Builders of packing and handling machines need a geared servo motor that turns one shaft, stops it at any angle, holds it with the power off, and still knows its position, over many turns, when the power returns. A supplier to these builders will stock it. It is bolted to a level machine bed, in left- and right-hand machines from one drawing. The servo drive stands in the machine's cabinet.

The air reaches 40 °C and carries fluff that would clog a fan, and the machines are hosed down. It is a middle-priced product, made 3,000 times a year by a gear and motor works that has no tooth grinder.

| Need | Target or limit |
|---|---|
| Torque at standstill | 21 N m; peak 56 N m |
| Full speed | 888 rpm with 17 N m (1.6 kW), 400 V |
| Load on the shaft end's middle, up to 20 rpm | 4,200 N radial, 1,050 N axial |
| The same at full speed | 1,185 N, 295 N |
| Holding torque, power off | 25 N m |
| Backlash at the shaft | 20 arcmin |
| Length × width × height | 490 × 220 × 240 mm, alike on both sides of the shaft, connectors and small fittings excepted |
| Cable duct under the last 190 mm | 50 mm free height |
| Mass | 28 kg |
| Protection | IP56 |
| Shaft end | 30 k6 × 60, key 8 × 7 × 50, M10 centre thread |
| Bed | shaft 115 mm high; four M10 bolts, 170 mm across by 85 mm along, the first pair 19 mm behind the shaft shoulder |
| Machine's cables | M23, 8-pole power and 12-pole signal |

The designer's answer:

**What the shaft end asks of the bearings**

The 4,200 N acts 60 mm ahead of the front bearing's middle. With 52.5 mm between bearings, the front one carries 4,200 × 112.5 / 52.5 = 9,000 N and the rear one 4,800 N. The gear mesh, with the tilt from its thrust, adds at most about 750 and 860 N. A 6207 in front and a 6205 behind have static ratings of about 15 and 7.8 kN, so both hold. The 6207 is fixed and takes the axial load; the 6205 floats.

**Getting 888 rpm from a motor that must stay in line**

A fanless motor of 115 mm square, turning at 3,000 rpm, needs a ratio near 3.4. At 97 % efficiency it must then give 6.5 N m at standstill and 17.1 N m at peak.

| Layout | At the brief's limits | Result |
|---|---|---|
| Motor directly on the shaft | 56 / 17.1 = 3.3 times the magnets and copper, and a brake of 25 N m | too dear |
| One gear pair, motor offset | the duct allows 7.5 mm down; the height allows 26 mm up, which leaves a 12 mm pinion; sideways breaks the symmetry | does not fit |
| Planetary stage | in line, but even load on the planets needs accurate teeth, and hardened teeth cannot be ground here | rejected |
| Two pairs over a countershaft | in line; four gears with outside teeth | chosen |

**Four gears on one centre distance**

The pairs have 29/40 and 20/49 teeth, so the ratio is 40/29 × 49/20 = 3.379. Both pairs add up to 69 teeth. At module 1.75 and 62 mm centres, both need the same helix angle of 13.15°.

The two gears on the countershaft have the same hand, so their thrusts oppose: at peak 307 N against 153 N. The countershaft lies straight below the shaft, which keeps the case symmetrical.

The teeth stay as hobbed after hardening. Each is thinned by 0.055 mm, which gives 0.11/44.0 + 0.11/(35.9 × 2.45) rad, or 12.9 arcmin at the output, before bearing play and hardening scatter.

**A closed housing that still lets the wheel in**

The output wheel is 91.6 mm across, and the front bore is 72 mm. A bolted front cover would let it in, but that joint would carry the 9,000 N. I keep the housing in one piece and put a 96 × 30 mm window in its underside, between the feet. The cover's screw heads stay 3.6 mm above the soles.

The countershaft enters from the front. Its pinion is 39.4 mm over the tips and passes the 40 mm seat of its 6203. The price is thin iron: 6 mm between the two front bearing seats, and 3.4 mm at the chamfered mouths.

**Torque and heat in the motor**

The stack has a 60 mm bore and is 60 mm long. At 6.5 N m the air gap carries 6.5 / (2π × 0.03² × 0.06) = 19 kN/m². Twelve tooth coils face eight poles. The rotor is two rings staggered by 7.5°.

I estimate 146 W of winding loss at standstill torque and a hot winding of about 126 °C in 40 °C air. Three thermistors, one on each phase, trip at 145 °C.

The stack is shrunk into an aluminium body, which carries the heat out. At the loose limit the fit has 0.075 mm. Aluminium outgrows steel by about 0.0012 mm per kelvin on 105 mm, so the grip is gone near 82 °C. A dog-point screw in the stack's notch must then hold the peak torque, 17.1 / 0.052 = 330 N. That isn't shown yet: screw and notch have to be worked out before release, or the fit made tighter.

**Brake, encoder and the place of the fixed bearing**

A 9 N m permanent-magnet brake on the motor shaft holds 9 × 3.379 = 30.4 N m at the output. Its gap is only 0.3 mm. With the fixed bearing at the pinion, 186 mm away, a 60 K rise would shift the gap by about 0.13 mm. So the fixed bearing, a 6204, sits beside the brake. The front 6205 floats on a wave spring of about 215 N (estimated), above the pinion's peak thrust of 153 N. A multi-turn absolute encoder sits on the tail.

**Materials and processes at 3,000 a year**

| Pieces | Material | Process | What it asks of the shape |
|---|---|---|---|
| Gear housing, round flange | cast iron | sand cast, machined | housing: 1° draft, 7 mm walls |
| Front shield, rear housing | aluminium A380 | die cast, machined | draft; stock only on seats and joints |
| Motor body | aluminium 6063-T6 | extruded, sawn, bored | one section, with the screw channels in it |
| Three gears, countershaft | 16MnCr5 | turned, hobbed, hardened; bores and seats ground | run-out for the hob |
| Output and motor shafts | 42CrMo4 | turned, milled, ground | centres, reliefs at shoulders |
| Spacers, support ring | C45 | turned | plain rings, one of them stepped |
| Laminations | M400-50A | stamped | 120 alike |
| Rotor cores | sintered steel | pressed, bored | straight section |
| Insulators | PBT-GF30 | moulded | drafted walls |
| Bottom cover | S235 | laser cut | flat |
| Rear cover, encoder plate, nameplate | 5052-H32 | laser cut | flat |
| Gaskets | NBR; card for the flange | die cut | flat |

Bearings, seals, keys, rings, brake, encoder, magnets, plugs and connectors are bought.

**Water outside, oil inside**

A lip seal closes the output. A second one, in fluoroelastomer, keeps the oil out of the motor. O-rings seal the motor's joints, tie screws and connectors; flat gaskets seal the flange and both covers. About 0.8 litres of oil splash over the gears, so the unit must stand level.

**Leads past a turning armature**

Two M23 elbows stand on the rear housing. Their leads drop through grommets to keyed plugs on stator, brake and encoder; the earth lead has its own screw. Two ties on the encoder plate hold the power and brake leads outside the brake's 68 mm armature.

**Order of assembly and service**

1. Wind the stator and shrink it into the body. Build the rotor and wire the rear housing on the bench.
2. Join shield, flange, body and rear housing with four M5 tie screws. Fit brake, encoder and rear cover.
3. Lift the output wheel through the window and hold it raised. Slide in the countershaft, then lower the wheel into mesh.
4. Press the output shaft through the wheel from the front, with a tube behind the wheel. Fit the rear 6205 and lock both shafts.
5. Press the first wheel on with a straight ram, through a slot in the rear wall that the flange later covers.
6. Close the window, turn the motor's pinion into mesh, tighten four M8 screws and fill with oil.

Brake and encoder are reached through the rear cover without opening the oil room. The M8 screws pass the motor's notched corners, so the motor comes off whole.

**Check against the brief**

| Target | Verdict |
|---|---|
| 21 N m at standstill | 6.5 × 3.379 × 0.97 = 21.3 N m; winding heat and the assumed 97 % to be tested |
| 56 N m peak | 17.1 × 3.379 × 0.97 = 56.0 N m, with the drive's peak current set to 12.1 A. At 12 A the motor gives 17 N m and the shaft 55.7 N m, which is 0.3 N m short; to be tested at the shaft, since the 97 % is assumed; a shortfall needs more peak current |
| 17 N m at 888 rpm, 400 V | 888 rpm follows from 3,000 rpm at the motor; that speed and torque at 400 V are to be tested |
| 4,200 N and 1,050 N | bearings hold; the thin iron between the bores is to be tested |
| 1,185 N and 295 N at full speed | 2,540 N on the front bearing from the radial load; life to be tested |
| Hold 25 N m | 30.4 N m at the brake's rated 9 N m; its magnets weaken with heat, so its maker must confirm 25 / 3.379 = 7.4 N m when hot |
| 20 arcmin | 12.9 from the teeth alone; to be tested |
| 490 × 220 × 240 mm, symmetrical | met, 441 × 200 × 214 mm; besides the connectors, the drain plug is off centre |
| 50 mm over the duct | met, 56.7 mm at the tail |
| 28 kg | about 24 kg estimated; to be weighed |
| IP56 | to be tested, with cables fitted |
| Shaft end, bed, cables | met: 30 k6 × 60, key 8 × 7 × 50, M10; 115 mm high, holes 170 × 85 mm, the first 19 mm behind the shoulder; M23 with 8 and 12 pins |
| Position after power loss, no fan | met by the multi-turn absolute encoder; no fan is fitted |
| Middle price | not costed; to be worked out for 3,000 a year |

Four weak spots stay open: unground teeth, which may be heard; the thin iron between the front bores, whose stress under the 9,000 N is still to be calculated; a stator fit that leans on its screw when hot; and a gasketed window below the oil level, which needs a leak test with hot oil.

design.py (build123d, millimetres) builds the pieces and their assembly, and ends with product, the parts list, where each made piece names the folder of its shop programs. Its other words: bodies: what moves as one, the first standing still; joins: how the copies of a body hold; joints: a tree, each at 0 in the pose drawn; flexible: thin and springy; couples: gears, screws, belts and cables; cables: drawn only; order: each copy with the way it comes from, and how far; show: about six seconds of the product at work; stands: false if it is held, hung or bolted down; mounted: what a wall, door or bench holds; in_place: wound, tied or threaded where it sits; yearly: how many are made in a year; spec: the ratings, loads, sizes and flows of such a product; drives: what moves each axis; tolerances: datums, sizes and fits that matter, by piece. Part 1 of 3:

FILE: design.py
"""Foot-mounted two-stage helical servo gearmotor with holding brake and absolute encoder.

Pieces round an axis are built along Z, which points to the motor's tail; their Y is up and their X across.
Names that end in _AT are distances behind the output face.
"""
import functools
from math import acos, atan, copysign, cos, degrees, hypot, pi, radians, sin, tan

from build123d import *


AXIS_HEIGHT = 115
CENTRES = 62  # countershaft below the axis
LEAD_IN = 0.6
EDGE_BREAK = 0.4  # of the gear housing's cut edges that a hand meets
PRESS, COUNTER_PRESS, CORE_PRESS = 0.035, 0.025, 0.05  # interference of the wheels, of the first wheel on its thinner seat, and of the rotor cores, which have no key
SEAT_LEAD, KEY_PLAY = 0.05, 0.02  # play of a wheel on its seat's lead, which lets the key enter before the press grips, and play of its keyway
JOURNAL_PRESS, KEY_PRESS, RUBBER_PRESS = 0.01, 0.02, 0.3  # of k5 journals and the k6 shaft end, P9 keyways, and seals in their bores
SHRINK, SHRINK_BAND = 0.16, 0.05  # the stack's oversize in the 105 H7 bore, and its scatter each way; the body is warmed to 180 C to take it
SLIP, PILOT_PLAY = 0.03, 0.01  # play of small seats, and of the four H7/js6 pilots that centre the motor
RING_PLAY, STACK_PLAY = 0.1, 0.15  # a retaining ring in its groove, and behind the pressed pieces that it backs up
END_FLOAT = 0.1  # of the countershaft, set by its shim
RELIEF_WIDTH, RELIEF_DEPTH = 2, 0.3  # grinding relief at a shoulder
PITCH = {3: 0.5, 4: 0.7, 5: 0.8, 8: 1.25, 10: 1.5, 16: 1.5}
CLEAR = {3: 3.4, 4: 4.5, 5: 5.5, 8: 9, 10: 11}

# Standard parts
BEARINGS = {6207: (35, 72, 17), 6205: (25, 52, 15), 6204: (20, 47, 14), 6203: (17, 40, 12)}  # bore, outside, width
JOURNAL = {number: size[0] + JOURNAL_PRESS for number, size in BEARINGS.items()}
SHAFT_RINGS = {25: (23.9, 1.2, 3), 16: (15.2, 1, 2.2), 15: (14.3, 1, 2.2)}  # DIN 471: groove, thickness, width
BORE_RINGS = {72: (75, 2.5, 6.4), 47: (49.5, 1.75, 4.4), 40: (42.5, 1.75, 3.9)}  # DIN 472: groove, thickness, width
OUTPUT_KEY = (8, 7, 50, 4)  # DIN 6885 A: width, height, length, depth in the shaft
WHEEL_KEY, GEAR_KEY, COUNTER_KEY, BRAKE_KEY = (10, 8, 22, 5), (6, 6, 14, 3.5), (5, 5, 14, 3), (5, 5, 25, 3)  # DIN 6885 A
KEY_HEADROOM = 0.3
OUTPUT_SEAL, INPUT_SEAL, BORE_CAP = (42, 72, 10), (25, 40, 7), (42, 7)  # DIN 3760
SUNK_HEAD = 6.72  # ISO 10642 M3
SHIM, GAP_SHIM = 0.5, (20.1, 28, 1.5)  # DIN 988
CORD, CORD_GROOVE, CORD_DEPTH = 2, 2.7, 1.5  # O-rings of the motor's joints
PLUG_THREAD, PLUG_HEAD, PLUG_WASHER = 16, (21, 3), 1.5  # DIN 908 M16 x 1.5 on a DIN 7603 ring
TIE_WASHER, EARTH_WASHER = (5.3, 10, 1), (4.3, 8, 0.5)  # ISO 7089 and DIN 6798
TIE_SPOT, TIE_CORD, TIE_GLAND = 10.5, (5, 1.5), (7.4, 2)  # seat of the washer; O-ring on the screw's shank and its recess
CENTRE = 5  # mouth of the centres that the shafts are ground between

# Gears: module, teeth, face width, hand (1 right, -1 left), teeth of the mate; 40/29 x 49/20 = 3.379
MOTOR_PINION, FIRST_WHEEL = (1.75, 29, 18, -1, 40), (1.75, 40, 16, 1, 29)
COUNTER_PINION, OUTPUT_WHEEL = (1.75, 20, 27, 1, 49), (1.75, 49, 25, -1, 20)
THINNING = 0.055
FIRST_MESH_AT, SECOND_MESH_AT = 100, 53.5
GEAR_BORE, FIRST_BORE, WHEEL_BORE = 19, 16, 32  # of motor pinion, first wheel and output wheel

# Gear housing
DRAFT, SAND_STOCK, CASE_WALL, CAST_FILLET = 1, 2.5, 7, 3
CASE_FRONT_AT, RIB_AT, PARTING_AT, CASE_REAR_AT, MOTOR_FACE_AT = 22, 120, 135, 152, 154.5
CASE_HALF, CASE_TOP, ROOF_HALF, EAVES, REAR_STEP = 71, 81, 50, 72, 1.5
BELLY, SUMP, SUMP_AT = -106, -112, 82  # underside
FOOT_HALF, FOOT_INNER, FOOT_TOP, TOE_ROUND, SOLE_STOCK = 100, 55, -84, 2, 4.5
FOOT_HOLES = [(x, z) for x in (-85, 85) for z in (14, 99)]  # for M10 bolts, 170 x 85
SOLE_RELIEF, SOLE_RELIEF_DEPTH = (31, 83), 3
BOSS_SQUARE, BOSS_BEVEL, BOSS_CORNER, BOSS_TAPER = 109, 15, 8, 15
COUNTER_BOSS, COUNTER_BOSS_AT = 62, 5
CHEEK, CHEEK_AT = 164, 145
HUB_AT, BRIDGE_AT, BRIDGE_LENGTH, BRIDGE_WEB, REAR_WALL_AT = 37.5, 69, 20, 10, 143  # inner walls
FLOOR, SCREW_BOSS_AT = -87, 131
COUNTER_BORE, COUNTER_FUNNEL = BEARINGS[6203][1], 44  # 40 H7, and the cored lead-in of its rear seat
CAP_SEAT_AT = COUNTER_BOSS_AT + 1 + BORE_CAP[1]
RAM_SLOT = 24  # in the rear wall, under the flange: the straight way to the countershaft's end
OUTPUT_SHOULDER, COUNTER_SHOULDER = 64, 34  # bores that the outer rings stop on
COVER_SEAT, WINDOW, WINDOW_CORNER = -102.5, (96, 30), 7  # opening for the output wheel
BOTTOM_COVER, BOTTOM_COVER_SHEET, BOTTOM_GASKET_SHEET, BOTTOM_GASKET_FITTED = (108, 54), 3, 1, 0.85
COVER_POCKET = (110, 56)
COVER_HOLES = [(x, y) for y in (-21, 21) for x in (-44, 0, 44)]
FILLER_AT, FILLER_SEAT, PLUG_SPOT = 55.5, 77.8, 24
DRAIN, DRAIN_SEAT_AT = (30, -94), 150.3
NAMEPLATE, NAMEPLATE_SHEET, NAMEPLATE_AT, RIVET_SPAN, RIVET = (72, 30), 0.8, 119.5, 60, 2
RIVET_DEPTH, RIVET_PRESS = 4.7, 0.04  # the pin's three grooves, 2.15 over their ridges, are drawn as a plain oversize
TAPPED = {3: (5, 5.8), 4: (9, 10.5), 5: (8.5, 9.8), 8: (15.5, 18), 10: (24.5, 27)}  # depth of thread and of hole
COVER_TAPPED, STUB_TAPPED, ADAPTER_TAPPED = (9.5, 11), (10, 12), (5.8, 6.6)

# Round flange: pilot 110, four M8 on a 130 circle
FLANGE_D, FLANGE_THICK, FLANGE_GASKET = 160, 12, 0.5
GASKET_RIM, GASKET_LUG, GASKET_ROOT = 7, 19, 3  # a narrow rim with a lug at each screw, so that four screws press it tight all round
PILOT, PILOT_LENGTH, BOLT_CIRCLE = 110, 5, 130
BOLT_SPOT, SPOT_DEPTH = 15, 0.5
FLANGE_AT = MOTOR_FACE_AT + FLANGE_GASKET
BOLTS = [(BOLT_CIRCLE / 2 * cos(radians(a)), BOLT_CIRCLE / 2 * sin(radians(a))) for a in (45, 135, 225, 315)]

# Motor outside
FRAME, PAD, TUBE_D = 115, 74, 113
SHIELD_LENGTH, BODY_LENGTH, REAR_LENGTH = 12, 116, 77
SHIELD_AT = FLANGE_AT + FLANGE_THICK
BODY_AT = SHIELD_AT + SHIELD_LENGTH
REAR_AT = BODY_AT + BODY_LENGTH
TAIL_AT = REAR_AT + REAR_LENGTH
FLUTE_OFFSET, FLUTE_WIDTH, FLUTE_DEPTH = 7.25, 10.5, 2
GROOVE_OFFSETS, GROOVE_WIDTH, GROOVE_DEPTH = (20.5, 30.5), 6, 1
SHIELD_NOTCH, SHIELD_DRAFT, REAR_DRAFT = 9, 1.5, 0.6
REAR_COVER_SHEET, REAR_GASKET_SHEET, REAR_GASKET_FITTED, REAR_COVER_INSET = 3, 1, 0.8, 0.5
CONNECTORS = [(-15, 319), (15, 353.5)]  # power and feedback: across, and behind the output face
ADAPTER, ADAPTER_HEIGHT, ADAPTER_FLANGE, ADAPTER_SCREWS = 26, 13, 3, 19.8  # M23 flange
BARREL, BARREL_HEIGHT, MOUTH, M23 = 25, 28, 42, 23
BARREL_PAD, BARREL_PAD_FROM = (5, 9), 9.5
NECK, NECK_GROOVE, CLAMP_HEIGHT, LEAD_HOLE, ADAPTER_CORD = 18, 16.6, 9, 14, (17, 1.5)
INSERT_D, INSERT_LENGTH, INSERT_SEAT, INSERT_COLLAR = 19, 18, 18, (20.2, 2)
ROOF_HOLE, ROOF_BUSH = 12, 4.5  # hole and grip of the grommet under a connector
FILM = 0.2

# Motor inside
DIE_STOCK, DIE_WALL, DIE_FILLET, POCKET_DRAFT, COLUMN = 0.5, 4, 0.6, 1.2, 8
TIES = [(x, y) for x in (-50, 50) for y in (-28.5, 28.5)]
TIE_CHANNEL = 5.8  # ISO 273 coarse for M5, as the body's channels are extruded
SHIELD_POCKETS = [[(1.3, 36, 2), (14, 34, 20), (24.7, 26.5, 2), (34, 35.8, 2), (34, 54.3, 2), (1.3, 54.3, 2)],
                  [(36, 1.3, 2), (54.3, 1.3, 2), (54.3, 22, 2), (45, 23, 5), (42, 34, 2), (35.8, 34, 2), (26.5, 24.7, 2), (34, 14, 20)]]
NOSE_D, NOSE_AT, NOSE_FLOOR_AT, NOSE_LIP, NOSE_SHOULDER, SPIGOT_LENGTH = 64, 116, 130, 37, 44, 6
WAVE_SPRING, WAVE_STRIP, WAVES = (44.2, 51.4, 2.5), 0.9, 3  # bore, outside, fitted height
STATOR_D, STATOR_BORE, STACK_AT, LAMINATIONS, LAMINATION = 105, 60, 200, 120, 0.5
STACK = LAMINATIONS * LAMINATION
BODY_BORE = 103
NOTCH_WIDTH, NOTCH_FLOOR, LOCK_SCREW, LOCK_DOG = 3.7, 51.3, (5, 6), (3.5, 1.5)
STACK_MIDDLE_AT = STACK_AT + STACK / 2
SLOTS, TOOTH, TOOTH_FROM, TOOTH_TO, SLOT_MOUTH, TIP = 12, 8.5, 33, 46.5, 2.5, 1.4
LINER, INSULATOR_PLATE, INSULATOR_WALL, END_TURN = 0.25, 2, 8, 6.5
NEEDLE_LANE, WEDGE_WEB = 2.4, 1  # left between two coils for the winding needle; the wedge's web then parts the phases there
PEG_SPAN, PEG_HOLE, PEG = 98, 2, (1.9, 2.5)  # the insulators' pegs, in the stack's pin holes
PEG_SLOT = 2.8  # the second pin hole is a slot, which takes up the moulding's shrinkage
WOUND_LENGTH = STACK + 2 * INSULATOR_PLATE
COIL_END_AT = STACK_AT + STACK + INSULATOR_PLATE + END_TURN
LINKS = (79, 88, 4)
LINKS_AT = COIL_END_AT + LINKS[2]
SENSOR_CIRCLE, SENSOR, SENSED_COILS = 72, (3, 4, 2.5), (3, 4, 5)  # neighbouring coils, one of each phase
POLES, CORE_D, CORE_BORE, CORE_RIB, CROWN, CROWN_RADIUS, STAGGER, BANDAGE, GLUE_GAP = 8, 50, 28, (1.5, 0.8), 4, 12, 7.5, 0.3, 0.02
CROWN_CENTRE = CORE_D / 2 + CROWN - CROWN_RADIUS
REAR_FLOOR, REAR_WALL, REAR_ROOF, REAR_HUB, REAR_LIP = 5, 3, 54.3, 56, 40
RIB, RIB_REACH, RIB_DRAFT = 6, 52.5, 0.6
HEADER, HEADER_MOUTH_AT = (-2, 40.75), 306  # the stator's header, which reaches through a window in the rear housing's floor
FLOOR_WINDOW = (26, 9, 3)
POLE_PITCH, PLUG_HEIGHT, PLUG_BODY, PLUG_NOSE, LATCH = 4.2, 6, 6, 6, 3  # of the inner plugs
STATOR_PLUG, BRAKE_PLUG, ENCODER_PLUG = 21.6, 9.6, 12  # their widths
HEADER_POLES = [(k - 2) * POLE_PITCH for k in range(5)]  # three phases, then the thermistors' pair
PIN_D, CONTACT_D, SENSOR_TAIL_AT, SOLDER_TAIL = 1.2, 2, LINKS_AT + 10, 2
BRAKE_SOCKET, ENCODER_SOCKET, SOCKET_LENGTH = (38, 160, 20), (-8, 32.5, 12), 9  # radius, angle and mouth on the brake; across, up and mouth on the encoder
BRAKE_FLANGE, BRAKE_FLATS, BRAKE_POT, BRAKE_HOLLOW, BRAKE_LENGTH, BRAKE_CIRCLE, BRAKE_BORE, BRAKE_GAP = 84, 72, 68, 31, 26, 76, 15, 0.3
BRAKE_SCREWS = [(BRAKE_CIRCLE / 2 * cos(radians(a)), BRAKE_CIRCLE / 2 * sin(radians(a))) for a in (45, 135, 225, 315)]
LEDGES, LEDGE_AT, PLATE_SHEET = [(-48, 0), (48, 0)], 341, 4
EARTH, EARTH_AT, LUG = (15, 46), 339, 0.8
ROOF_SCREWS = [(side * (CONNECTORS[1][0] + ADAPTER_SCREWS / 2), y) for side in (-1, 1) for y in (-RIB_REACH, RIB_REACH)]
SIDE_SCREWS = [(x, y) for x in (-RIB_REACH, RIB_REACH) for y in (-16, 16)]
REAR_COVER_SCREWS = ROOF_SCREWS + SIDE_SCREWS
ENCODER_D, ENCODER_LENGTH, ENCODER_BORE, COUPLING_SPAN, COUPLING_SHEET, PLATE_HOLE = 58, 26, 10, 68, 0.5, 30
POWER_EYE, BRAKE_EYE, EYE, EYE_WEB = (-19, 39), (-36, 24), 5, 4  # in the encoder plate's lobe, where the leads are tied clear of the brake's armature
EYE_REACH = EYE / 2 + EYE_WEB
STRAP, STRAP_HEAD = (2.5, 1), (4.5, 3.5)  # width and thickness of a cable tie, and of its head
POWER_BUNDLE, BRAKE_BUNDLE, LEAD_LOOP = 7.6, 2.2, 13  # how far the tied leads, and the middle of their loop, stand off the plate

END_D, END_LENGTH, SHOULDER_AT, KEY_FROM_END, OUTPUT_CENTRE = 30, 60, -5, 5, 13
END_K6 = (0.002, 0.015)  # limits of ISO 286
OUTPUT_AT = SHOULDER_AT - END_LENGTH
OUTPUT_BEARING_AT, BRIDGE_BEARING_AT, OUTPUT_TAIL_AT = 16.5, 70, 88.5
OUTPUT_SPACER_AT = OUTPUT_BEARING_AT + BEARINGS[6207][2]
OUTPUT_WHEEL_AT = SECOND_MESH_AT - OUTPUT_WHEEL[2] / 2
SUPPORT_RING_AT = OUTPUT_WHEEL_AT + OUTPUT_WHEEL[2]
WHEEL_LEAD_AT = SECOND_MESH_AT + (WHEEL_KEY[2] - WHEEL_KEY[0]) / 2 - 0.5
OUTPUT_RING_AT = BRIDGE_BEARING_AT + BEARINGS[6205][2] + STACK_PLAY
OUTPUT_LOCK_AT = OUTPUT_BEARING_AT - SHIM - BORE_RINGS[72][1]

# Countershaft
COUNTER_AT, COUNTER_BEARING_AT, COUNTER_TAIL_AT, COUNTER_COLLAR = 24, 72, 111.5, 23
COUNTER_COLLAR_AT = COUNTER_AT + BEARINGS[6203][2]
COUNTER_LOCK_AT = COUNTER_AT - END_FLOAT - SHIM - BORE_RINGS[40][1]
COUNTER_PINION_AT = SECOND_MESH_AT - COUNTER_PINION[2] / 2
COUNTER_SPACER_AT = COUNTER_BEARING_AT + BEARINGS[6203][2]
FIRST_WHEEL_AT = FIRST_MESH_AT - FIRST_WHEEL[2] / 2
FIRST_KEY_AT = FIRST_MESH_AT - 0.5
FIRST_LEAD_AT = FIRST_KEY_AT + (COUNTER_KEY[2] - COUNTER_KEY[0]) / 2 - 0.5
COUNTER_RING_AT = FIRST_WHEEL_AT + FIRST_WHEEL[2] + STACK_PLAY

# Motor shaft: the 6204 beside brake and encoder locates it, and the 6205 floats on a wave spring that outweighs the pinion's thrust
PINION_AT = FIRST_MESH_AT - MOTOR_PINION[2] / 2
INPUT_SEAL_AT, FRONT_BEARING_AT, REAR_BEARING_AT = NOSE_AT + 1, NOSE_FLOOR_AT + WAVE_SPRING[2], 283
FRONT_COLLAR_AT = FRONT_BEARING_AT + BEARINGS[6205][2]
REAR_LOCK_AT = REAR_BEARING_AT - RING_PLAY - BORE_RINGS[47][1]
GAP_SHIM_AT = REAR_BEARING_AT + BEARINGS[6204][2]
BRAKE_AT = REAR_AT + REAR_FLOOR
MOTOR_RING_AT = FRONT_BEARING_AT - STACK_PLAY - SHAFT_RINGS[25][1]
BRAKE_SHOULDER_AT, BRAKE_RING_AT, STUB_AT, STUB_LENGTH, ENCODER_SCREW_AT = GAP_SHIM_AT + 1, 336, 339, 18, 365
BRAKE_HUB_AT = GAP_SHIM_AT + GAP_SHIM[2]
BRAKE_KEY_AT = (BRAKE_SHOULDER_AT + BRAKE_RING_AT) / 2
ROTOR_COLLAR, REAR_COLLAR = 32, 26
SEAL_TRACK, BRAKE_SEAT = 24.95, 14.99  # 25 h11, so that the bearing passes without scoring it; 15 g6


def helix(gear):
    """The helix angle that brings a pair to the common centre distance; right-handed is positive."""
    module, teeth, _, hand, mate = gear
    return hand * degrees(acos(module * (teeth + mate) / (2 * CENTRES)))


def pitch_d(gear):
    return gear[0] * gear[1] / cos(radians(helix(gear)))


def tip_d(gear):
    return pitch_d(gear) + 2 * gear[0]


def lead(gear):
    return pi * pitch_d(gear) / tan(radians(helix(gear)))


def measured_from(origin, corners):
    """Corners (diameter, distance behind the output face, chamfer) in the frame of a piece that starts at origin."""
    return [(d, at - origin, *edge) for d, at, *edge in corners]


# Turned outlines, as corners (diameter, z, chamfer)
OUTPUT_SHAFT = measured_from(OUTPUT_AT, [
    (0, OUTPUT_AT), (END_D + JOURNAL_PRESS, OUTPUT_AT, 1), (END_D + JOURNAL_PRESS, SHOULDER_AT), (OUTPUT_SEAL[0], SHOULDER_AT, 1.5), (OUTPUT_SEAL[0], OUTPUT_BEARING_AT, 0.3),
    (JOURNAL[6207], OUTPUT_BEARING_AT), (JOURNAL[6207], OUTPUT_WHEEL_AT - 1, LEAD_IN), (WHEEL_BORE + PRESS, OUTPUT_WHEEL_AT - 1), (WHEEL_BORE + PRESS, WHEEL_LEAD_AT),
    (WHEEL_BORE - SEAT_LEAD, WHEEL_LEAD_AT), (WHEEL_BORE - SEAT_LEAD, SUPPORT_RING_AT - 0.5, 1), (JOURNAL[6205], SUPPORT_RING_AT - 0.5), (JOURNAL[6205], OUTPUT_TAIL_AT, LEAD_IN), (0, OUTPUT_TAIL_AT)])
COUNTERSHAFT = measured_from(COUNTER_AT, [
    (0, COUNTER_AT), (JOURNAL[6203], COUNTER_AT, LEAD_IN), (JOURNAL[6203], COUNTER_COLLAR_AT), (COUNTER_COLLAR, COUNTER_COLLAR_AT, 0.3), (COUNTER_COLLAR, COUNTER_PINION_AT),
    (tip_d(COUNTER_PINION), COUNTER_PINION_AT, LEAD_IN), (tip_d(COUNTER_PINION), COUNTER_PINION_AT + COUNTER_PINION[2], LEAD_IN),
    (COUNTER_COLLAR, COUNTER_PINION_AT + COUNTER_PINION[2]), (COUNTER_COLLAR, COUNTER_BEARING_AT, 0.3), (JOURNAL[6203], COUNTER_BEARING_AT),
    (JOURNAL[6203], COUNTER_SPACER_AT + 4, 0.3), (FIRST_BORE + COUNTER_PRESS, COUNTER_SPACER_AT + 4), (FIRST_BORE + COUNTER_PRESS, FIRST_LEAD_AT),
    (FIRST_BORE - SEAT_LEAD, FIRST_LEAD_AT), (FIRST_BORE - SEAT_LEAD, COUNTER_TAIL_AT, LEAD_IN), (0, COUNTER_TAIL_AT)])
MOTOR_SHAFT = measured_from(PINION_AT, [
    (0, PINION_AT), (GEAR_BORE + PRESS, PINION_AT, LEAD_IN), (GEAR_BORE + PRESS, PINION_AT + MOTOR_PINION[2]), (SEAL_TRACK, PINION_AT + MOTOR_PINION[2], 1),
    (SEAL_TRACK, MOTOR_RING_AT + 0.2), (JOURNAL[6205], MOTOR_RING_AT + 0.2), (JOURNAL[6205], FRONT_COLLAR_AT),
    (ROTOR_COLLAR, FRONT_COLLAR_AT, 0.3), (ROTOR_COLLAR, STACK_AT, 0.3), (CORE_BORE + CORE_PRESS, STACK_AT), (CORE_BORE + CORE_PRESS, STACK_AT + STACK + 2, LEAD_IN),
    (REAR_COLLAR, STACK_AT + STACK + 2), (REAR_COLLAR, REAR_BEARING_AT, 0.3), (JOURNAL[6204], REAR_BEARING_AT), (JOURNAL[6204], BRAKE_SHOULDER_AT, 0.4),
    (BRAKE_SEAT, BRAKE_SHOULDER_AT), (BRAKE_SEAT, STUB_AT, 0.3), (ENCODER_BORE - SLIP, STUB_AT), (ENCODER_BORE - SLIP, STUB_AT + STUB_LENGTH, LEAD_IN), (0, STUB_AT + STUB_LENGTH)])

# Grooves, as (diameter, z, width)
OUTPUT_GROOVES = measured_from(OUTPUT_AT, [
    (END_D - 2 * RELIEF_DEPTH, SHOULDER_AT - RELIEF_WIDTH, RELIEF_WIDTH), (35 - 2 * RELIEF_DEPTH, OUTPUT_BEARING_AT, RELIEF_WIDTH),
    (WHEEL_BORE - 2 * RELIEF_DEPTH, OUTPUT_WHEEL_AT - 1, RELIEF_WIDTH), (25 - 2 * RELIEF_DEPTH, SUPPORT_RING_AT - 0.5, RELIEF_WIDTH),
    (SHAFT_RINGS[25][0], OUTPUT_RING_AT - RING_PLAY, SHAFT_RINGS[25][1] + RING_PLAY)])
COUNTER_GROOVES = measured_from(COUNTER_AT, [
    (17 - 2 * RELIEF_DEPTH, COUNTER_COLLAR_AT - RELIEF_WIDTH, RELIEF_WIDTH), (17 - 2 * RELIEF_DEPTH, COUNTER_BEARING_AT, RELIEF_WIDTH),
    (FIRST_BORE - 2 * RELIEF_DEPTH, COUNTER_SPACER_AT + 4, RELIEF_WIDTH), (SHAFT_RINGS[16][0], COUNTER_RING_AT - RING_PLAY, SHAFT_RINGS[16][1] + RING_PLAY)])
MOTOR_GROOVES = measured_from(PINION_AT, [
    (GEAR_BORE - 2 * RELIEF_DEPTH, PINION_AT + MOTOR_PINION[2] - RELIEF_WIDTH, RELIEF_WIDTH),
    (SHAFT_RINGS[25][0], MOTOR_RING_AT, SHAFT_RINGS[25][1] + RING_PLAY), (25 - 2 * RELIEF_DEPTH, FRONT_COLLAR_AT - RELIEF_WIDTH, RELIEF_WIDTH),
    (CORE_BORE - 2 * RELIEF_DEPTH, STACK_AT, RELIEF_WIDTH), (20 - 2 * RELIEF_DEPTH, REAR_BEARING_AT, RELIEF_WIDTH), (BRAKE_BORE - 2 * RELIEF_DEPTH, BRAKE_SHOULDER_AT, RELIEF_WIDTH),
    (SHAFT_RINGS[15][0], BRAKE_RING_AT - RING_PLAY, SHAFT_RINGS[15][1] + RING_PLAY), (ENCODER_BORE - 2 * RELIEF_DEPTH, STUB_AT, RELIEF_WIDTH)])

# Keyways, as (key, shaft diameter, z of the middle)
OUTPUT_KEYWAYS = [(OUTPUT_KEY, END_D, KEY_FROM_END + OUTPUT_KEY[2] / 2), (WHEEL_KEY, WHEEL_BORE, SECOND_MESH_AT - OUTPUT_AT)]
COUNTER_KEYWAYS = [(COUNTER_KEY, FIRST_BORE, FIRST_KEY_AT - COUNTER_AT)]
MOTOR_KEYWAYS = [(GEAR_KEY, GEAR_BORE, FIRST_KEY_AT - PINION_AT), (BRAKE_KEY, BRAKE_BORE, BRAKE_KEY_AT - PINION_AT)]

# Spacers, as (bore, outside, length)
OUTPUT_SPACER = (35.1, 44, OUTPUT_WHEEL_AT - OUTPUT_SPACER_AT)
COUNTER_SPACER = (17.1, 23, FIRST_WHEEL_AT - COUNTER_SPACER_AT)
SUPPORT_RING = [(25.1, 0, 0.3), (40, 0, 0.3), (40, 2.5, 0.3), (32, 2.5), (32, BRIDGE_BEARING_AT - SUPPORT_RING_AT, 0.3), (25.1, BRIDGE_BEARING_AT - SUPPORT_RING_AT, 0.3)]

# Bores of the housings, from their mouths inward
NOSE_BORE = measured_from(SHIELD_AT, [
    (56, SHIELD_AT + 1), (52, SHIELD_AT - 3), (52, NOSE_FLOOR_AT), (NOSE_SHOULDER, NOSE_FLOOR_AT), (NOSE_SHOULDER, NOSE_FLOOR_AT - 4), (NOSE_LIP, NOSE_FLOOR_AT - 4),
    (NOSE_LIP, INPUT_SEAL_AT + INPUT_SEAL[2])])
NOSE_SEAT_LENGTH = 14
SPIGOT_LANDS = (LEAD_IN, SPIGOT_LENGTH - 2 * LEAD_IN)  # on both sides of the O-ring's groove, from the joint face
SHIELD_GROOVE = (STATOR_D - 2 * CORD_DEPTH, SHIELD_LENGTH + 1.3, CORD_GROOVE)
REAR_GROOVE = (BODY_BORE - 2 * CORD_DEPTH, -1.3 - CORD_GROOVE, CORD_GROOVE)
REAR_SEAT, REAR_HUB_END, REAR_SEAT_END = BEARINGS[6204][1], REAR_BEARING_AT - 5.5 - REAR_AT, GAP_SHIM_AT - REAR_AT
HUB_GROOVE = (BORE_RINGS[47][0], REAR_LOCK_AT - REAR_AT, BORE_RINGS[47][1] + RING_PLAY)
BODY_INSIDE = [(STATOR_D + 2, 0), (STATOR_D, 1), (STATOR_D, STACK_AT + STACK - BODY_AT), (BODY_BORE, STACK_AT + STACK - BODY_AT), (BODY_BORE, BODY_LENGTH - 1), (BODY_BORE + 2, BODY_LENGTH)]
FLANGE_OUTSIDE = [(0, -PILOT_LENGTH), (PILOT - PILOT_PLAY, -PILOT_LENGTH, 1), (PILOT - PILOT_PLAY, 0), (FLANGE_D, 0, LEAD_IN), (FLANGE_D, FLANGE_THICK, LEAD_IN), (0, FLANGE_THICK)]
FLANGE_INSIDE = [(NOSE_D + 2 * CORD_DEPTH + 1, FLANGE_THICK), (NOSE_D + 2 * CORD_DEPTH, FLANGE_THICK - 0.5), (NOSE_D + 2 * CORD_DEPTH, FLANGE_THICK - CORD_GROOVE),
                 (NOSE_D, FLANGE_THICK - CORD_GROOVE, 0.3), (NOSE_D, 0)]
FLANGE_DISH = [(96, -PILOT_LENGTH), (86, 0)]


# Sketches that several pieces share

def chamfered(corners):
    """An outline of corners (diameter, z, chamfer) as points (diameter, z), with its chamfers cut."""
    points = []
    for k, (d, z, *edge) in enumerate(corners):
        for other in (corners[k - 1], corners[(k + 1) % len(corners)]) if edge else ():
            share = edge[0] / hypot((other[0] - d) / 2, other[1] - z)
            points.append((d + (other[0] - d) * share, z + (other[1] - z) * share))
        if not edge:
            points.append((d, z))
    return points


def half_section(corners, plane=Plane.XZ):
    with BuildSketch(plane) as section:
        Polygon(*[(d / 2, z) for d, z in chamfered(corners)], align=None)
    return section.sketch


def hollow(corners):
    """The half section of a bore, closed along the axis."""
    return half_section([(0, corners[0][1]), *corners, (0, corners[-1][1])])


def band(inner, outer, z, width, edge=0):
    """The half section of a plain ring."""
    return half_section([(d, at, edge) if edge else (d, at) for d, at in ((inner, z), (outer, z), (outer, z + width), (inner, z + width))])


def rounded(corners, plane=Plane.XY):
    """An outline of corners (x, y, radius)."""
    with BuildSketch(plane) as outline:
        Polygon(*[corner[:2] for corner in corners], align=None)
        for x, y, radius in corners:
            if radius:
                fillet(outline.vertices().sort_by_distance((x, y, 0))[0], radius)
    return outline.sketch


def both_sides(corners):
    """The corners of a right half, from the bottom up, and those of the left half after them."""
    return [*corners, *[(-x, y, radius) for x, y, radius in reversed(corners)]]


def four_sides(corners):
    return [(x * c - y * s, x * s + y * c, radius) for c, s in ((1, 0), (0, 1), (-1, 0), (0, -1)) for x, y, radius in corners]


def polar(radius, angle):
    return radius * cos(radians(angle)), radius * sin(radians(angle))


def tapped_hole(d, depths=None):
    """A blind tapped hole from z = 0 downward, with the drill's point."""
    thread, hole = depths or TAPPED[d]
    core = round(d - PITCH[d] + 0.01, 1)
    with BuildPart() as tool:
        revolve(half_section([(0, 0), (d, 0), (d, -thread), (core, -thread), (core, -hole), (0, -hole - core / 2 * tan(radians(20)))]), Axis.Z)
    return tool.part


def sharp_edges(part, inside):
    """The inside or the outside corners of a solid, for a casting's fillets."""
    normals = {}
    for face in part.faces():
        for edge in face.edges():
            normals.setdefault(edge, []).append(face.normal_at(edge @ 0.5))
    return [edge for edge, pair in normals.items()
            if len(pair) == 2 and pair[0].get_angle(pair[1]) > 25 and part.solid().is_inside(edge @ 0.5 + (pair[0] - pair[1]).normalized() * 0.05) == inside]


UP, DOWN = (Align.CENTER, Align.CENTER, Align.MIN), (Align.CENTER, Align.CENTER, Align.MAX)


# Gear housing

def case_section(z, bottom, inset=0):
    top, half = CASE_TOP - inset, CASE_HALF - inset
    return rounded(both_sides([(half, bottom, 8), (half, EAVES - inset * 0.6, 8), (ROOF_HALF - inset * 0.2, top, 12)]), Plane.XY.offset(z))


def boss_section():
    """The output boss at its root."""
    half, flat = BOSS_SQUARE / 2, BOSS_SQUARE / 2 - BOSS_BEVEL
    return rounded(four_sides([(half, flat, BOSS_CORNER), (flat, half, BOSS_CORNER)]))


def draft_at(at):
    """How far the draft has drawn a wall in, ahead of the parting."""
    return (PARTING_AT - at) * tan(radians(DRAFT))


def roof_height(at):
    return CASE_TOP - draft_at(at)


def broken_mouth(d):
    """The chamfer of a hole that runs from z = 0 downward; it runs out above a drafted face."""
    with BuildPart() as tool:
        revolve(hollow([(d - 2 * EDGE_BREAK, -2 * EDGE_BREAK), (d + 4 * EDGE_BREAK, EDGE_BREAK)]), Axis.Z)
    return tool.part


@functools.cache
def housing_outside():
    """The casting's outside, with stock on soles, output face and motor face. It is drawn from the parting both ways."""
    parting = Plane.XY.offset(PARTING_AT)
    sole = -AXIS_HEIGHT - SOLE_STOCK
    with BuildPart() as outside:
        # Case
        extrude(case_section(PARTING_AT, BELLY), CASE_FRONT_AT - PARTING_AT, taper=DRAFT)
        fillet(outside.faces().sort_by(Axis.Z)[0].edges(), 4)
        # Output boss and countershaft boss
        with BuildSketch(Plane.XY.offset(CASE_FRONT_AT)):
            add(boss_section())
        extrude(amount=-CASE_FRONT_AT - SAND_STOCK, taper=BOSS_TAPER)
        with BuildPart() as boss:
            with BuildSketch(Plane.XY.offset(CASE_FRONT_AT)), Locations((0, -CENTRES)):
                Circle(COUNTER_BOSS / 2)
            extrude(amount=COUNTER_BOSS_AT - CASE_FRONT_AT, taper=3)
            fillet(boss.edges().sort_by(Axis.Z)[0], 2)
        front = outside.faces().filter_by_position(Axis.Z, CASE_FRONT_AT - 0.01, CASE_FRONT_AT + 0.01).sort_by(SortBy.AREA)[-1]
        fillet([*front.inner_wires()[0].edges(), *outside.edges(Select.NEW).filter_by_position(Axis.Z, 0, CASE_FRONT_AT - 1)], CAST_FILLET)
        # Feet
        with BuildPart() as feet:
            with BuildSketch(parting):
                with GridLocations(FOOT_HALF + FOOT_INNER, 0, 2, 1), Locations((0, (FOOT_TOP + sole) / 2)):
                    RectangleRounded(FOOT_HALF - FOOT_INNER, FOOT_TOP - sole, 5)
            extrude(amount=-PARTING_AT, taper=DRAFT)
            fillet(feet.edges().group_by(Axis.Z)[0], TOE_ROUND)
        fillet(outside.edges(Select.NEW).filter_by_position(Axis.Z, 0, RIB_AT), CAST_FILLET)
        # Ribs from the heels up to the eaves
        with BuildPart() as ribs:
            extrude(rounded(both_sides([(FOOT_HALF - 0.5, FOOT_TOP - 10, 4), (FOOT_HALF - 0.5, FOOT_TOP, 20), (CASE_HALF - 0.5, EAVES - 4, 4)]), parting), RIB_AT - PARTING_AT, taper=DRAFT)
            fillet(ribs.faces().sort_by(Axis.Z)[0].edges(), 2.5)
        fillet(outside.edges(Select.NEW).filter_by_position(Axis.Z, 0, PARTING_AT - 1), CAST_FILLET - 0.5)
        # Sump under the first wheel
        with BuildSketch(parting), Locations((0, SUMP + 10)):
            RectangleRounded(2 * FOOT_INNER + 20, 20, 4)
        extrude(amount=SUMP_AT - PARTING_AT, taper=DRAFT)
        # Rear wall, a step in from the case, its round cheeks and the rim for the flange
        with BuildPart() as rear:
            extrude(case_section(PARTING_AT, SUMP, REAR_STEP), CASE_REAR_AT - PARTING_AT, taper=DRAFT)
            fillet(rear.faces().sort_by(Axis.Z)[-1].edges(), 3)
        with BuildPart() as cheeks:
            with BuildSketch(parting):
                Circle(CHEEK / 2)
                Rectangle(CHEEK, 2 * ROOF_HALF, mode=Mode.INTERSECT)
            extrude(amount=CHEEK_AT - PARTING_AT, taper=DRAFT)
            fillet(cheeks.faces().sort_by(Axis.Z)[-1].edges().filter_by(GeomType.CIRCLE), 1.5)
        with BuildSketch(parting):
            Circle(FLANGE_D / 2 + 0.3)
        extrude(amount=MOTOR_FACE_AT + SAND_STOCK - PARTING_AT, taper=DRAFT)
    return outside.part


@functools.cache
def housing_room():
    """The oil room that the core forms, with the rough bores."""
    front, bridge_end = CASE_FRONT_AT + CASE_WALL, BRIDGE_AT + BRIDGE_LENGTH
    with BuildPart() as room:
        section = case_section(PARTING_AT, SUMP + CASE_WALL - 1, CASE_WALL)
        extrude(section, front - PARTING_AT, taper=DRAFT)
        extrude(section, REAR_WALL_AT - PARTING_AT, taper=DRAFT)
        fillet([*room.faces().sort_by(Axis.Z)[0].edges(), *room.faces().sort_by(Axis.Z)[-1].edges()], 3)
        # Floor of the front chamber
        with Locations((0, FLOOR, 0)):
            Box(2 * CASE_HALF, 30, bridge_end, align=(Align.CENTER, Align.MAX, Align.MIN), mode=Mode.SUBTRACT)
        # Hubs in the front wall and in the bridge
        for start, end, hub in ((CASE_FRONT_AT, HUB_AT, 88), (BRIDGE_AT, bridge_end, 68)):
            with BuildSketch(Plane.XY.offset(start)):
                Circle(hub / 2)
                Rectangle(COUNTER_BOSS, -FLOOR + 1, align=(Align.CENTER, Align.MAX))
            extrude(amount=end - start, mode=Mode.SUBTRACT)
        # Web of the bridge, with two oil ways
        with BuildSketch(Plane.XY.offset(BRIDGE_AT + BRIDGE_LENGTH / 2)):
            with Locations((0, 10)):
                Rectangle(2 * CASE_HALF, CASE_TOP + 30, align=(Align.CENTER, Align.MAX))
            with Locations((-46, FLOOR + 15), (46, FLOOR + 15)):
                Circle(11, mode=Mode.SUBTRACT)
        extrude(amount=BRIDGE_WEB / 2, both=True, mode=Mode.SUBTRACT)
        for start, end in ((BRIDGE_AT + 1, bridge_end - 1), (bridge_end - 1, bridge_end + 1), (HUB_AT - 1, HUB_AT + 1)):
            fillet([edge for edge in sharp_edges(room.part, inside=False) if all(start < corner.Z < end for corner in edge.vertices())], CAST_FILLET - 0.5)
        # Bosses for the flange screws and the plugs
        with Locations(*[(x, y, SCREW_BOSS_AT) for x, y in BOLTS]):
            Cone(8, 9, CASE_REAR_AT - SCREW_BOSS_AT, align=UP, mode=Mode.SUBTRACT)
        fillet(room.edges(Select.NEW), CAST_FILLET)
        with Locations((*DRAIN, DRAIN_SEAT_AT - 12)):
            Cone(13, 14, 12, align=UP, mode=Mode.SUBTRACT)
        with Locations(Plane.ZX.offset(FILLER_SEAT - 12)), Locations((FILLER_AT, 0)):
            Cone(13, 15, 12, align=UP, mode=Mode.SUBTRACT)
        fillet(room.edges(Select.NEW), CAST_FILLET)
        # Rough bores
        revolve(hollow([(66, -SAND_STOCK), (66, OUTPUT_SPACER_AT - SAND_STOCK), (58, OUTPUT_SPACER_AT - SAND_STOCK), (58, HUB_AT + 1), (46, HUB_AT + 1), (46, REAR_WALL_AT - 1),
                        (PILOT - 6, REAR_WALL_AT - 1), (PILOT - 6, MOTOR_FACE_AT + SAND_STOCK)]), Axis.Z)
        with BuildPart(mode=Mode.PRIVATE) as lower:
            seat, shoulder = COUNTER_BORE - 6, COUNTER_SHOULDER - 6
            revolve(hollow([(seat, -SAND_STOCK), (seat, BRIDGE_AT - 1), (COUNTER_FUNNEL + 2, BRIDGE_AT - 1), (seat, BRIDGE_AT + (COUNTER_FUNNEL - seat) / 2),
                            (seat, COUNTER_SPACER_AT - SAND_STOCK), (shoulder, COUNTER_SPACER_AT - SAND_STOCK), (shoulder, bridge_end + 1)]), Axis.Z)
        with Locations((0, -CENTRES)):
            add(lower.part)
    return room.part


def make_gear_housing():
    underside = Plane((0, COVER_SEAT, SECOND_MESH_AT), x_dir=(1, 0, 0), z_dir=(0, -1, 0))
    soles = Plane.XZ.offset(AXIS_HEIGHT)
    with BuildPart() as housing:
        add(housing_outside())
        add(housing_room(), mode=Mode.SUBTRACT)
        # Output face, motor face and soles
        split(bisect_by=Plane.XY, keep=Keep.TOP)
        split(bisect_by=Plane.XY.offset(MOTOR_FACE_AT), keep=Keep.BOTTOM)
        split(bisect_by=soles, keep=Keep.BOTTOM)
        with BuildSketch(Plane.YZ), Locations((-AXIS_HEIGHT - SOLE_RELIEF_DEPTH, sum(SOLE_RELIEF) / 2)):
            RectangleRounded(4 * SOLE_RELIEF_DEPTH, SOLE_RELIEF[1] - SOLE_RELIEF[0], SOLE_RELIEF_DEPTH)
        extrude(amount=FOOT_HALF, both=True, mode=Mode.SUBTRACT)
        with BuildSketch(soles), Locations(*FOOT_HOLES):
            Circle(CLEAR[10] / 2)
        extrude(amount=-AXIS_HEIGHT - FOOT_TOP - 1, mode=Mode.SUBTRACT)
        # Broken edges of the soles' pads, and of the bolt holes at both ends
        pads = housing.faces().filter_by(Plane.XZ).group_by(Axis.Y)[0]
        chamfer([edge for pad in pads for edge in pad.edges()], EDGE_BREAK)
        with Locations(*[Plane((x, FOOT_TOP - draft_at(z), z), z_dir=(0, 1, 0)) for x, z in FOOT_HOLES]):
            add(broken_mouth(CLEAR[10]), mode=Mode.SUBTRACT)
        # Output bores: 6207 and seal, shoulder, 6205 in the bridge; pilot for the flange
        revolve(hollow([(72 + 2 * LEAD_IN, 0), (72, LEAD_IN), (72, OUTPUT_SPACER_AT), (OUTPUT_SHOULDER, OUTPUT_SPACER_AT), (OUTPUT_SHOULDER, HUB_AT + 1), (52, HUB_AT + 1),
                        (52, BRIDGE_AT + BRIDGE_LENGTH - LEAD_IN), (52 + 2 * LEAD_IN, BRIDGE_AT + BRIDGE_LENGTH), (52, REAR_WALL_AT - 1), (PILOT, REAR_WALL_AT - 1),
                        (PILOT, MOTOR_FACE_AT - LEAD_IN), (PILOT + 2 * LEAD_IN, MOTOR_FACE_AT)]), Axis.Z, mode=Mode.SUBTRACT)
        revolve(band(0, BORE_RINGS[72][0], OUTPUT_LOCK_AT, BORE_RINGS[72][1] + RING_PLAY), Axis.Z, mode=Mode.SUBTRACT)
        # Countershaft bore: the cap's seat, a step larger than the sliding seats of two 6203
        with BuildPart(mode=Mode.PRIVATE) as bore:
            cap = BORE_CAP[0]
            revolve(hollow([(cap + 2 * LEAD_IN, 0), (cap + 2 * LEAD_IN, COUNTER_BOSS_AT), (cap, COUNTER_BOSS_AT + LEAD_IN), (cap, CAP_SEAT_AT), (COUNTER_BORE, CAP_SEAT_AT, 0.5),
                            (COUNTER_BORE, COUNTER_SPACER_AT), (COUNTER_SHOULDER, COUNTER_SPACER_AT), (COUNTER_SHOULDER, BRIDGE_AT + BRIDGE_LENGTH + 1)]), Axis.Z)
            revolve(band(0, BORE_RINGS[40][0], COUNTER_LOCK_AT, BORE_RINGS[40][1] + RING_PLAY), Axis.Z)
        with Locations((0, -CENTRES)):
            add(bore.part, mode=Mode.SUBTRACT)
        # Broken rim of the output face
        output_face = housing.faces().filter_by(Plane.XY).group_by(Axis.Z)[0].sort_by(SortBy.AREA)[-1]
        chamfer(output_face.outer_wire().edges(), EDGE_BREAK)
        # Slot for the press ram, from the pilot down to the countershaft's axis
        with BuildSketch(Plane.XY.offset(MOTOR_FACE_AT)):
            SlotCenterPoint((0, -PILOT / 2), (0, -CENTRES), RAM_SLOT)
        extrude(amount=REAR_WALL_AT - 1 - MOTOR_FACE_AT, mode=Mode.SUBTRACT)
        with Locations(*[(x, y, MOTOR_FACE_AT) for x, y in BOLTS]):
            add(tapped_hole(8), mode=Mode.SUBTRACT)
        # Seat, window and screw holes of the bottom cover
        with BuildSketch(underside):
            RectangleRounded(*COVER_POCKET, WINDOW_CORNER)
        extrude(amount=AXIS_HEIGHT + COVER_SEAT, mode=Mode.SUBTRACT)
        with BuildSketch(underside):
            RectangleRounded(*WINDOW, WINDOW_CORNER)
        extrude(amount=COVER_SEAT - FLOOR - CAST_FILLET, mode=Mode.SUBTRACT)
        with Locations(underside), Locations(*COVER_HOLES):
            add(tapped_hole(5, COVER_TAPPED), mode=Mode.SUBTRACT)
        # Filler in the roof; drain in the rear wall
        for seat in (Plane((0, FILLER_SEAT, FILLER_AT), z_dir=(0, 1, 0)), Plane((*DRAIN, DRAIN_SEAT_AT))):
            with Locations(seat):
                Cylinder(PLUG_SPOT / 2, 3, align=UP, mode=Mode.SUBTRACT)
                Cylinder(PLUG_THREAD / 2, 13, align=DOWN, mode=Mode.SUBTRACT)
        # Broken rims of both spot faces
        with Locations(Plane((0, roof_height(FILLER_AT), FILLER_AT), z_dir=(0, 1, 0)), Plane((*DRAIN, CASE_REAR_AT))):
            add(broken_mouth(PLUG_SPOT), mode=Mode.SUBTRACT)
        # Rivet holes of the nameplate
        with Locations(Plane.ZX.offset(roof_height(NAMEPLATE_AT) + 1)), Locations((NAMEPLATE_AT, 0)), GridLocations(0, RIVET_SPAN, 1, 2):
            Cylinder(RIVET / 2, RIVET_DEPTH + 1, align=DOWN, mode=Mode.SUBTRACT)
    return housing.part


def roof_plane(at):
    return Plane((0, roof_height(at), at), x_dir=(1, 0, 0), z_dir=(0, cos(radians(DRAFT)), -sin(radians(DRAFT))))


def make_bottom_cover():
    with BuildPart() as cover:
        with BuildSketch():
            RectangleRounded(*BOTTOM_COVER, WINDOW_CORNER)
            with Locations(*COVER_HOLES):
                Circle(CLEAR[5] / 2, mode=Mode.SUBTRACT)
        extrude(amount=BOTTOM_COVER_SHEET)
    return cover.part


def make_bottom_gasket():
    with BuildPart() as gasket:
        with BuildSketch():
            RectangleRounded(*BOTTOM_COVER, WINDOW_CORNER)
            RectangleRounded(*WINDOW, WINDOW_CORNER, mode=Mode.SUBTRACT)
            with Locations(*COVER_HOLES):
                Circle(CLEAR[5] / 2, mode=Mode.SUBTRACT)
        extrude(amount=BOTTOM_GASKET_SHEET)
    return gasket.part


def make_nameplate():
    with BuildPart() as plate:
        with BuildSketch():
            RectangleRounded(*NAMEPLATE, 2)
            with GridLocations(RIVET_SPAN, 0, 2, 1):
                Circle(RIVET / 2 + 0.2, mode=Mode.SUBTRACT)
        extrude(amount=NAMEPLATE_SHEET)
    return plate.part

def make_flange_gasket():
    with BuildPart() as gasket:
        with BuildSketch() as outline:
            Circle(FLANGE_D / 2)
            Circle(FLANGE_D / 2 - GASKET_RIM, mode=Mode.SUBTRACT)
            # Lugs from the rim round the screws; the flange's pilot passes between their tips
            with PolarLocations(FLANGE_D / 2 - GASKET_RIM, len(BOLTS), 45):
                SlotCenterToCenter(FLANGE_D - 2 * GASKET_RIM - BOLT_CIRCLE, GASKET_LUG)
            Circle(FLANGE_D / 2, mode=Mode.INTERSECT)
            fillet(outline.vertices().filter_by(lambda v: abs(hypot(v.X, v.Y) - FLANGE_D / 2 + GASKET_RIM) < 0.01), GASKET_ROOT)
            with Locations(*BOLTS):
                Circle(CLEAR[8] / 2, mode=Mode.SUBTRACT)
        extrude(amount=FLANGE_GASKET)
    return gasket.part


def make_round_flange():
    with BuildPart() as flange:
        revolve(half_section(FLANGE_OUTSIDE), Axis.Z)
        # Seat of the shield's nose, with a recess for its O-ring; dish toward the gears
        revolve(hollow(FLANGE_INSIDE), Axis.Z, mode=Mode.SUBTRACT)
        revolve(hollow(FLANGE_DISH), Axis.Z, mode=Mode.SUBTRACT)
        with Locations(*[(x, y, FLANGE_THICK) for x, y in BOLTS]):
            CounterBoreHole(CLEAR[8] / 2, BOLT_SPOT / 2, SPOT_DEPTH)
        with Locations(*[(x, y, FLANGE_THICK) for x, y in TIES]):
            add(tapped_hole(5), mode=Mode.SUBTRACT)
    return flange.part


# Gears and shafts

def gear_teeth(gear, start):
    """Helical involute teeth, 20 degrees, from z = start; one tooth lies on +X at the middle of the face."""
    module, teeth, width, _, _ = gear
    slant, radius = cos(radians(helix(gear))), pitch_d(gear) / 2
    pressure = atan(tan(radians(20)) / slant)
    base, root, tip = radius * cos(pressure), radius - 1.25 * module, radius + module + 0.2
    twist = 360 * width / lead(gear)

    def half_angle(r):
        roll = acos(min(base / r, 1))
        return degrees(pi / (2 * teeth) - THINNING / (2 * radius) + tan(pressure) - pressure - tan(roll) + roll)

    radii = [root + (tip - root) * k / 6 for k in range(7)]
    with BuildSketch(Plane.XY.offset(start)) as section:
        with BuildLine():
            for k in range(teeth):
                middle = 360 * k / teeth - twist / 2
                rising = Spline(*[polar(r, middle - half_angle(r)) for r in radii])
                falling = Spline(*[polar(r, middle + half_angle(r)) for r in reversed(radii)])
                Line(rising @ 1, falling @ 0)
                ThreePointArc(falling @ 1, polar(root, middle + 180 / teeth), polar(root, middle + 360 / teeth - half_angle(root)))
        make_face()
    return Solid.extrude_linear_with_rotation(section.sketch.face(), (0, 0, start), (0, 0, width), twist)


def gear_blank(gear, bore):
    return [(bore, 0, LEAD_IN), (tip_d(gear), 0, LEAD_IN), (tip_d(gear), gear[2], LEAD_IN), (bore, gear[2], LEAD_IN)]


def hub_keyway_depth(key, bore):
    """From the axis to the keyway's floor."""
    return bore / 2 + key[1] - key[3] + KEY_HEADROOM


def keyed_gear(gear, bore, key):
    with BuildPart() as wheel:
        revolve(half_section(gear_blank(gear, bore)), Axis.Z)
        add(gear_teeth(gear, 0), mode=Mode.INTERSECT)
        Box(hub_keyway_depth(key, bore), key[0] + KEY_PLAY, gear[2], align=(Align.MIN, Align.CENTER, Align.MIN), mode=Mode.SUBTRACT)
    return wheel.part


def make_motor_pinion():
    return keyed_gear(MOTOR_PINION, GEAR_BORE, GEAR_KEY)


def make_first_wheel():
    return keyed_gear(FIRST_WHEEL, FIRST_BORE, COUNTER_KEY)


def make_output_wheel():
    return keyed_gear(OUTPUT_WHEEL, WHEEL_BORE, WHEEL_KEY)


def key_seat(key, d, z):
    """The floor of a keyway on +X, with its x along the shaft."""
    return Plane((d / 2 - key[3], 0, z), x_dir=(0, 0, 1), z_dir=(1, 0, 0))


def stepped_shaft(outline, grooves, keyways):
    with BuildPart() as shaft:
        revolve(half_section(outline), Axis.Z)
        for d, z, width in grooves:
            revolve(band(d, d + 4, z, width), Axis.Z, mode=Mode.SUBTRACT)
        for key, d, z in keyways:
            with BuildSketch(key_seat(key, d, z)):
                SlotOverall(key[2], key[0] - KEY_PRESS)
            extrude(amount=key[1], mode=Mode.SUBTRACT)
    return shaft.part


def centre_hole(mouth, z, way):
    """The half section of a 60 degree centre in a shaft's end."""
    return half_section([(0, z), (mouth, z), (0, z + way * mouth / 2 / tan(radians(30)))])


def make_output_shaft():
    with BuildPart() as shaft:
        add(stepped_shaft(OUTPUT_SHAFT, OUTPUT_GROOVES, OUTPUT_KEYWAYS))
        add(tapped_hole(10), rotation=(180, 0, 0), mode=Mode.SUBTRACT)
        revolve(centre_hole(OUTPUT_CENTRE, 0, 1), Axis.Z, mode=Mode.SUBTRACT)
        revolve(centre_hole(CENTRE, OUTPUT_SHAFT[-1][1], -1), Axis.Z, mode=Mode.SUBTRACT)
    return shaft.part


def make_countershaft():
    start = COUNTER_PINION_AT - COUNTER_AT
    with BuildPart() as shaft:
        add(stepped_shaft(COUNTERSHAFT, COUNTER_GROOVES, COUNTER_KEYWAYS))
        with BuildPart(mode=Mode.SUBTRACT):
            revolve(band(COUNTER_COLLAR + 4, 50, start, COUNTER_PINION[2]), Axis.Z)
            add(gear_teeth(COUNTER_PINION, start), mode=Mode.SUBTRACT)
        revolve(centre_hole(CENTRE, 0, 1), Axis.Z, mode=Mode.SUBTRACT)
        revolve(centre_hole(CENTRE, COUNTERSHAFT[-1][1], -1), Axis.Z, mode=Mode.SUBTRACT)
    return shaft.part


def make_motor_shaft():
    with BuildPart() as shaft:
        add(stepped_shaft(MOTOR_SHAFT, MOTOR_GROOVES, MOTOR_KEYWAYS))
        with Locations((0, 0, MOTOR_SHAFT[-1][1])):  # for the encoder's screw
            add(tapped_hole(4, STUB_TAPPED), mode=Mode.SUBTRACT)
        revolve(centre_hole(CENTRE, 0, 1), Axis.Z, mode=Mode.SUBTRACT)
        revolve(centre_hole(CENTRE, MOTOR_SHAFT[-1][1], -1), Axis.Z, mode=Mode.SUBTRACT)
    return shaft.part


def plain_ring(bore, outside, length, edge=0):
    with BuildPart() as ring:
        revolve(band(bore, outside, 0, length, edge), Axis.Z)
    return ring.part


def make_output_spacer():
    return plain_ring(*OUTPUT_SPACER, 0.3)


def make_counter_spacer():
    return plain_ring(*COUNTER_SPACER, 0.3)


def make_support_ring():
    with BuildPart() as ring:
        revolve(half_section(SUPPORT_RING), Axis.Z)
    return ring.part


# Motor housing

def frame_corners(grow=0, edge=1, notch=1.5):
    """The motor's square with its four notched corners; the notch's bottom follows the tube round the stator."""
    half, pad = FRAME / 2 + grow, PAD / 2 + grow
    step = ((TUBE_D / 2 + grow) ** 2 - pad ** 2) ** 0.5
    return four_sides([(half, pad, edge), (step, pad, notch), (pad, step, notch), (pad, half, edge)])


def shield_corners(grow=0, edge=1):
    half, pad = FRAME / 2 + grow, PAD / 2 + grow
    return four_sides([(half, pad, edge), (pad, pad, SHIELD_NOTCH - grow), (pad, half, edge)])


@functools.cache
def shield_casting():
    """The front shield as it leaves the die: a web with a rim, ribs and nose toward the gears, and a spigot toward the stator."""
    rear, nose = SHIELD_LENGTH + DIE_STOCK, NOSE_AT - SHIELD_AT - DIE_STOCK
    web, seat = SHIELD_LENGTH - DIE_WALL, NOSE_FLOOR_AT - SHIELD_AT
    with BuildPart() as casting:
        extrude(rounded(shield_corners(), Plane.XY.offset(rear)), -rear - DIE_STOCK, taper=SHIELD_DRAFT)
        # Pockets between rim, ribs and screw bosses
        with BuildPart(mode=Mode.SUBTRACT):
            for corners in SHIELD_POCKETS:
                extrude(rounded(corners, Plane.XY.offset(-DIE_STOCK)), web + DIE_STOCK, taper=3)
            mirror(about=Plane.XZ)
            mirror(about=Plane.YZ)
        with Locations(*[(x, y, -DIE_STOCK) for x, y in TIES]):  # cored, to be drilled
            Cone(2.55, 2.1, rear + DIE_STOCK, align=UP, mode=Mode.SUBTRACT)
        # Nose and spigot
        revolve(hollow([(48, nose), (50, nose + 5), (NOSE_D - 2, seat - 3), (NOSE_D - 0.6, -NOSE_SEAT_LENGTH - 1), (NOSE_D + 1, -NOSE_SEAT_LENGTH), (NOSE_D + 1.6, 0)]), Axis.Z)
        revolve(half_section([(96, rear), (STATOR_D + 1.4, rear), (STATOR_D + 1, rear + SPIGOT_LENGTH), (97, rear + SPIGOT_LENGTH)]), Axis.Z)
        revolve(hollow([(63, rear), (61, 3), (54, 0), (51, -3), (49.6, seat + DIE_STOCK), (NOSE_SHOULDER - 1, seat + DIE_STOCK), (NOSE_SHOULDER - 1.6, seat - 3.5), (NOSE_LIP - 1, seat - 3.5),
                        (NOSE_LIP - 1.6, seat - 6.5), (INPUT_SEAL[1] - 1.8, seat - 6.5), (INPUT_SEAL[1] - 1, nose)]), Axis.Z, mode=Mode.SUBTRACT)
        fillet(sharp_edges(casting.part, inside=True), DIE_FILLET)
    return casting.part


def make_front_shield():
    nose, end = NOSE_AT - SHIELD_AT, SHIELD_LENGTH + SPIGOT_LENGTH
    with BuildPart() as shield:
        add(shield_casting())
        # Both joint faces, the nose's seat and the spigot with its O-ring groove
        revolve(band(NOSE_D - PILOT_PLAY, FLANGE_D, nose, -nose), Axis.Z, mode=Mode.SUBTRACT)
        revolve(half_section([(FLANGE_D, SHIELD_LENGTH), (STATOR_D - PILOT_PLAY, SHIELD_LENGTH), (STATOR_D - PILOT_PLAY, end, LEAD_IN), (90, end), (90, end + 2), (FLANGE_D, end + 2)]), Axis.Z, mode=Mode.SUBTRACT)
        revolve(band(SHIELD_GROOVE[0], STATOR_D + 2, *SHIELD_GROOVE[1:]), Axis.Z, mode=Mode.SUBTRACT)
        split(bisect_by=Plane.XY.offset(nose), keep=Keep.TOP)
        # Seats of the 6205 with its wave spring, and of the input seal
        revolve(hollow(NOSE_BORE), Axis.Z, mode=Mode.SUBTRACT)
        revolve(hollow([(INPUT_SEAL[1] + 2 * LEAD_IN, nose), (INPUT_SEAL[1], nose + LEAD_IN), (INPUT_SEAL[1], NOSE_BORE[-1][1])]), Axis.Z, mode=Mode.SUBTRACT)
        with Locations(*TIES):
            Hole(CLEAR[5] / 2)
    return shield.part


def body_section(bore):
    with BuildSketch() as section:
        Rectangle(FRAME, PAD)
        Rectangle(PAD, FRAME)
        Circle(TUBE_D / 2)
        fillet(section.vertices().filter_by(lambda v: hypot(v.X, v.Y) > TUBE_D / 2 + 1), 1)
        flute = (FLUTE_WIDTH ** 2 / 4 + FLUTE_DEPTH ** 2) / (2 * FLUTE_DEPTH)
        with GridLocations(FRAME + 2 * (flute - FLUTE_DEPTH), 2 * FLUTE_OFFSET, 2, 2):
            Circle(flute, mode=Mode.SUBTRACT)
        for offset in GROOVE_OFFSETS:
            with GridLocations(FRAME, 2 * offset, 2, 2):
                RectangleRounded(2 * GROOVE_DEPTH, GROOVE_WIDTH, 0.6, mode=Mode.SUBTRACT)
        Circle(bore / 2, mode=Mode.SUBTRACT)
        with Locations(*TIES):
            Circle(TIE_CHANNEL / 2, mode=Mode.SUBTRACT)
    return section.sketch


def make_motor_body():
    with BuildPart() as body:
        extrude(body_section(BODY_BORE), BODY_LENGTH)
        revolve(hollow(BODY_INSIDE), Axis.Z, mode=Mode.SUBTRACT)  # the stator stops on its step
        with BuildSketch(Plane.XZ), Locations((0, STACK_MIDDLE_AT - BODY_AT)):  # for the stator's lock screw, underneath
            Circle(LOCK_SCREW[0] / 2)
        extrude(amount=FRAME / 2, mode=Mode.SUBTRACT)
    return body.part


REAR_GROWTH = (REAR_LENGTH + DIE_STOCK) * tan(radians(REAR_DRAFT))


def rear_opening():
    """The inside of the rear housing at its mouth."""
    half, pad = FRAME / 2 + REAR_GROWTH - REAR_WALL, PAD / 2 + REAR_GROWTH - REAR_WALL
    step = ((TUBE_D / 2 + REAR_GROWTH - REAR_WALL) ** 2 - pad ** 2) ** 0.5
    return both_sides([(pad, -half, 2), (pad, -step, 3), (step, -pad, 3), (half, -pad, 3), (half, pad, 3), (step, pad, 3), (pad, step, 3), (pad, REAR_ROOF, 2)])
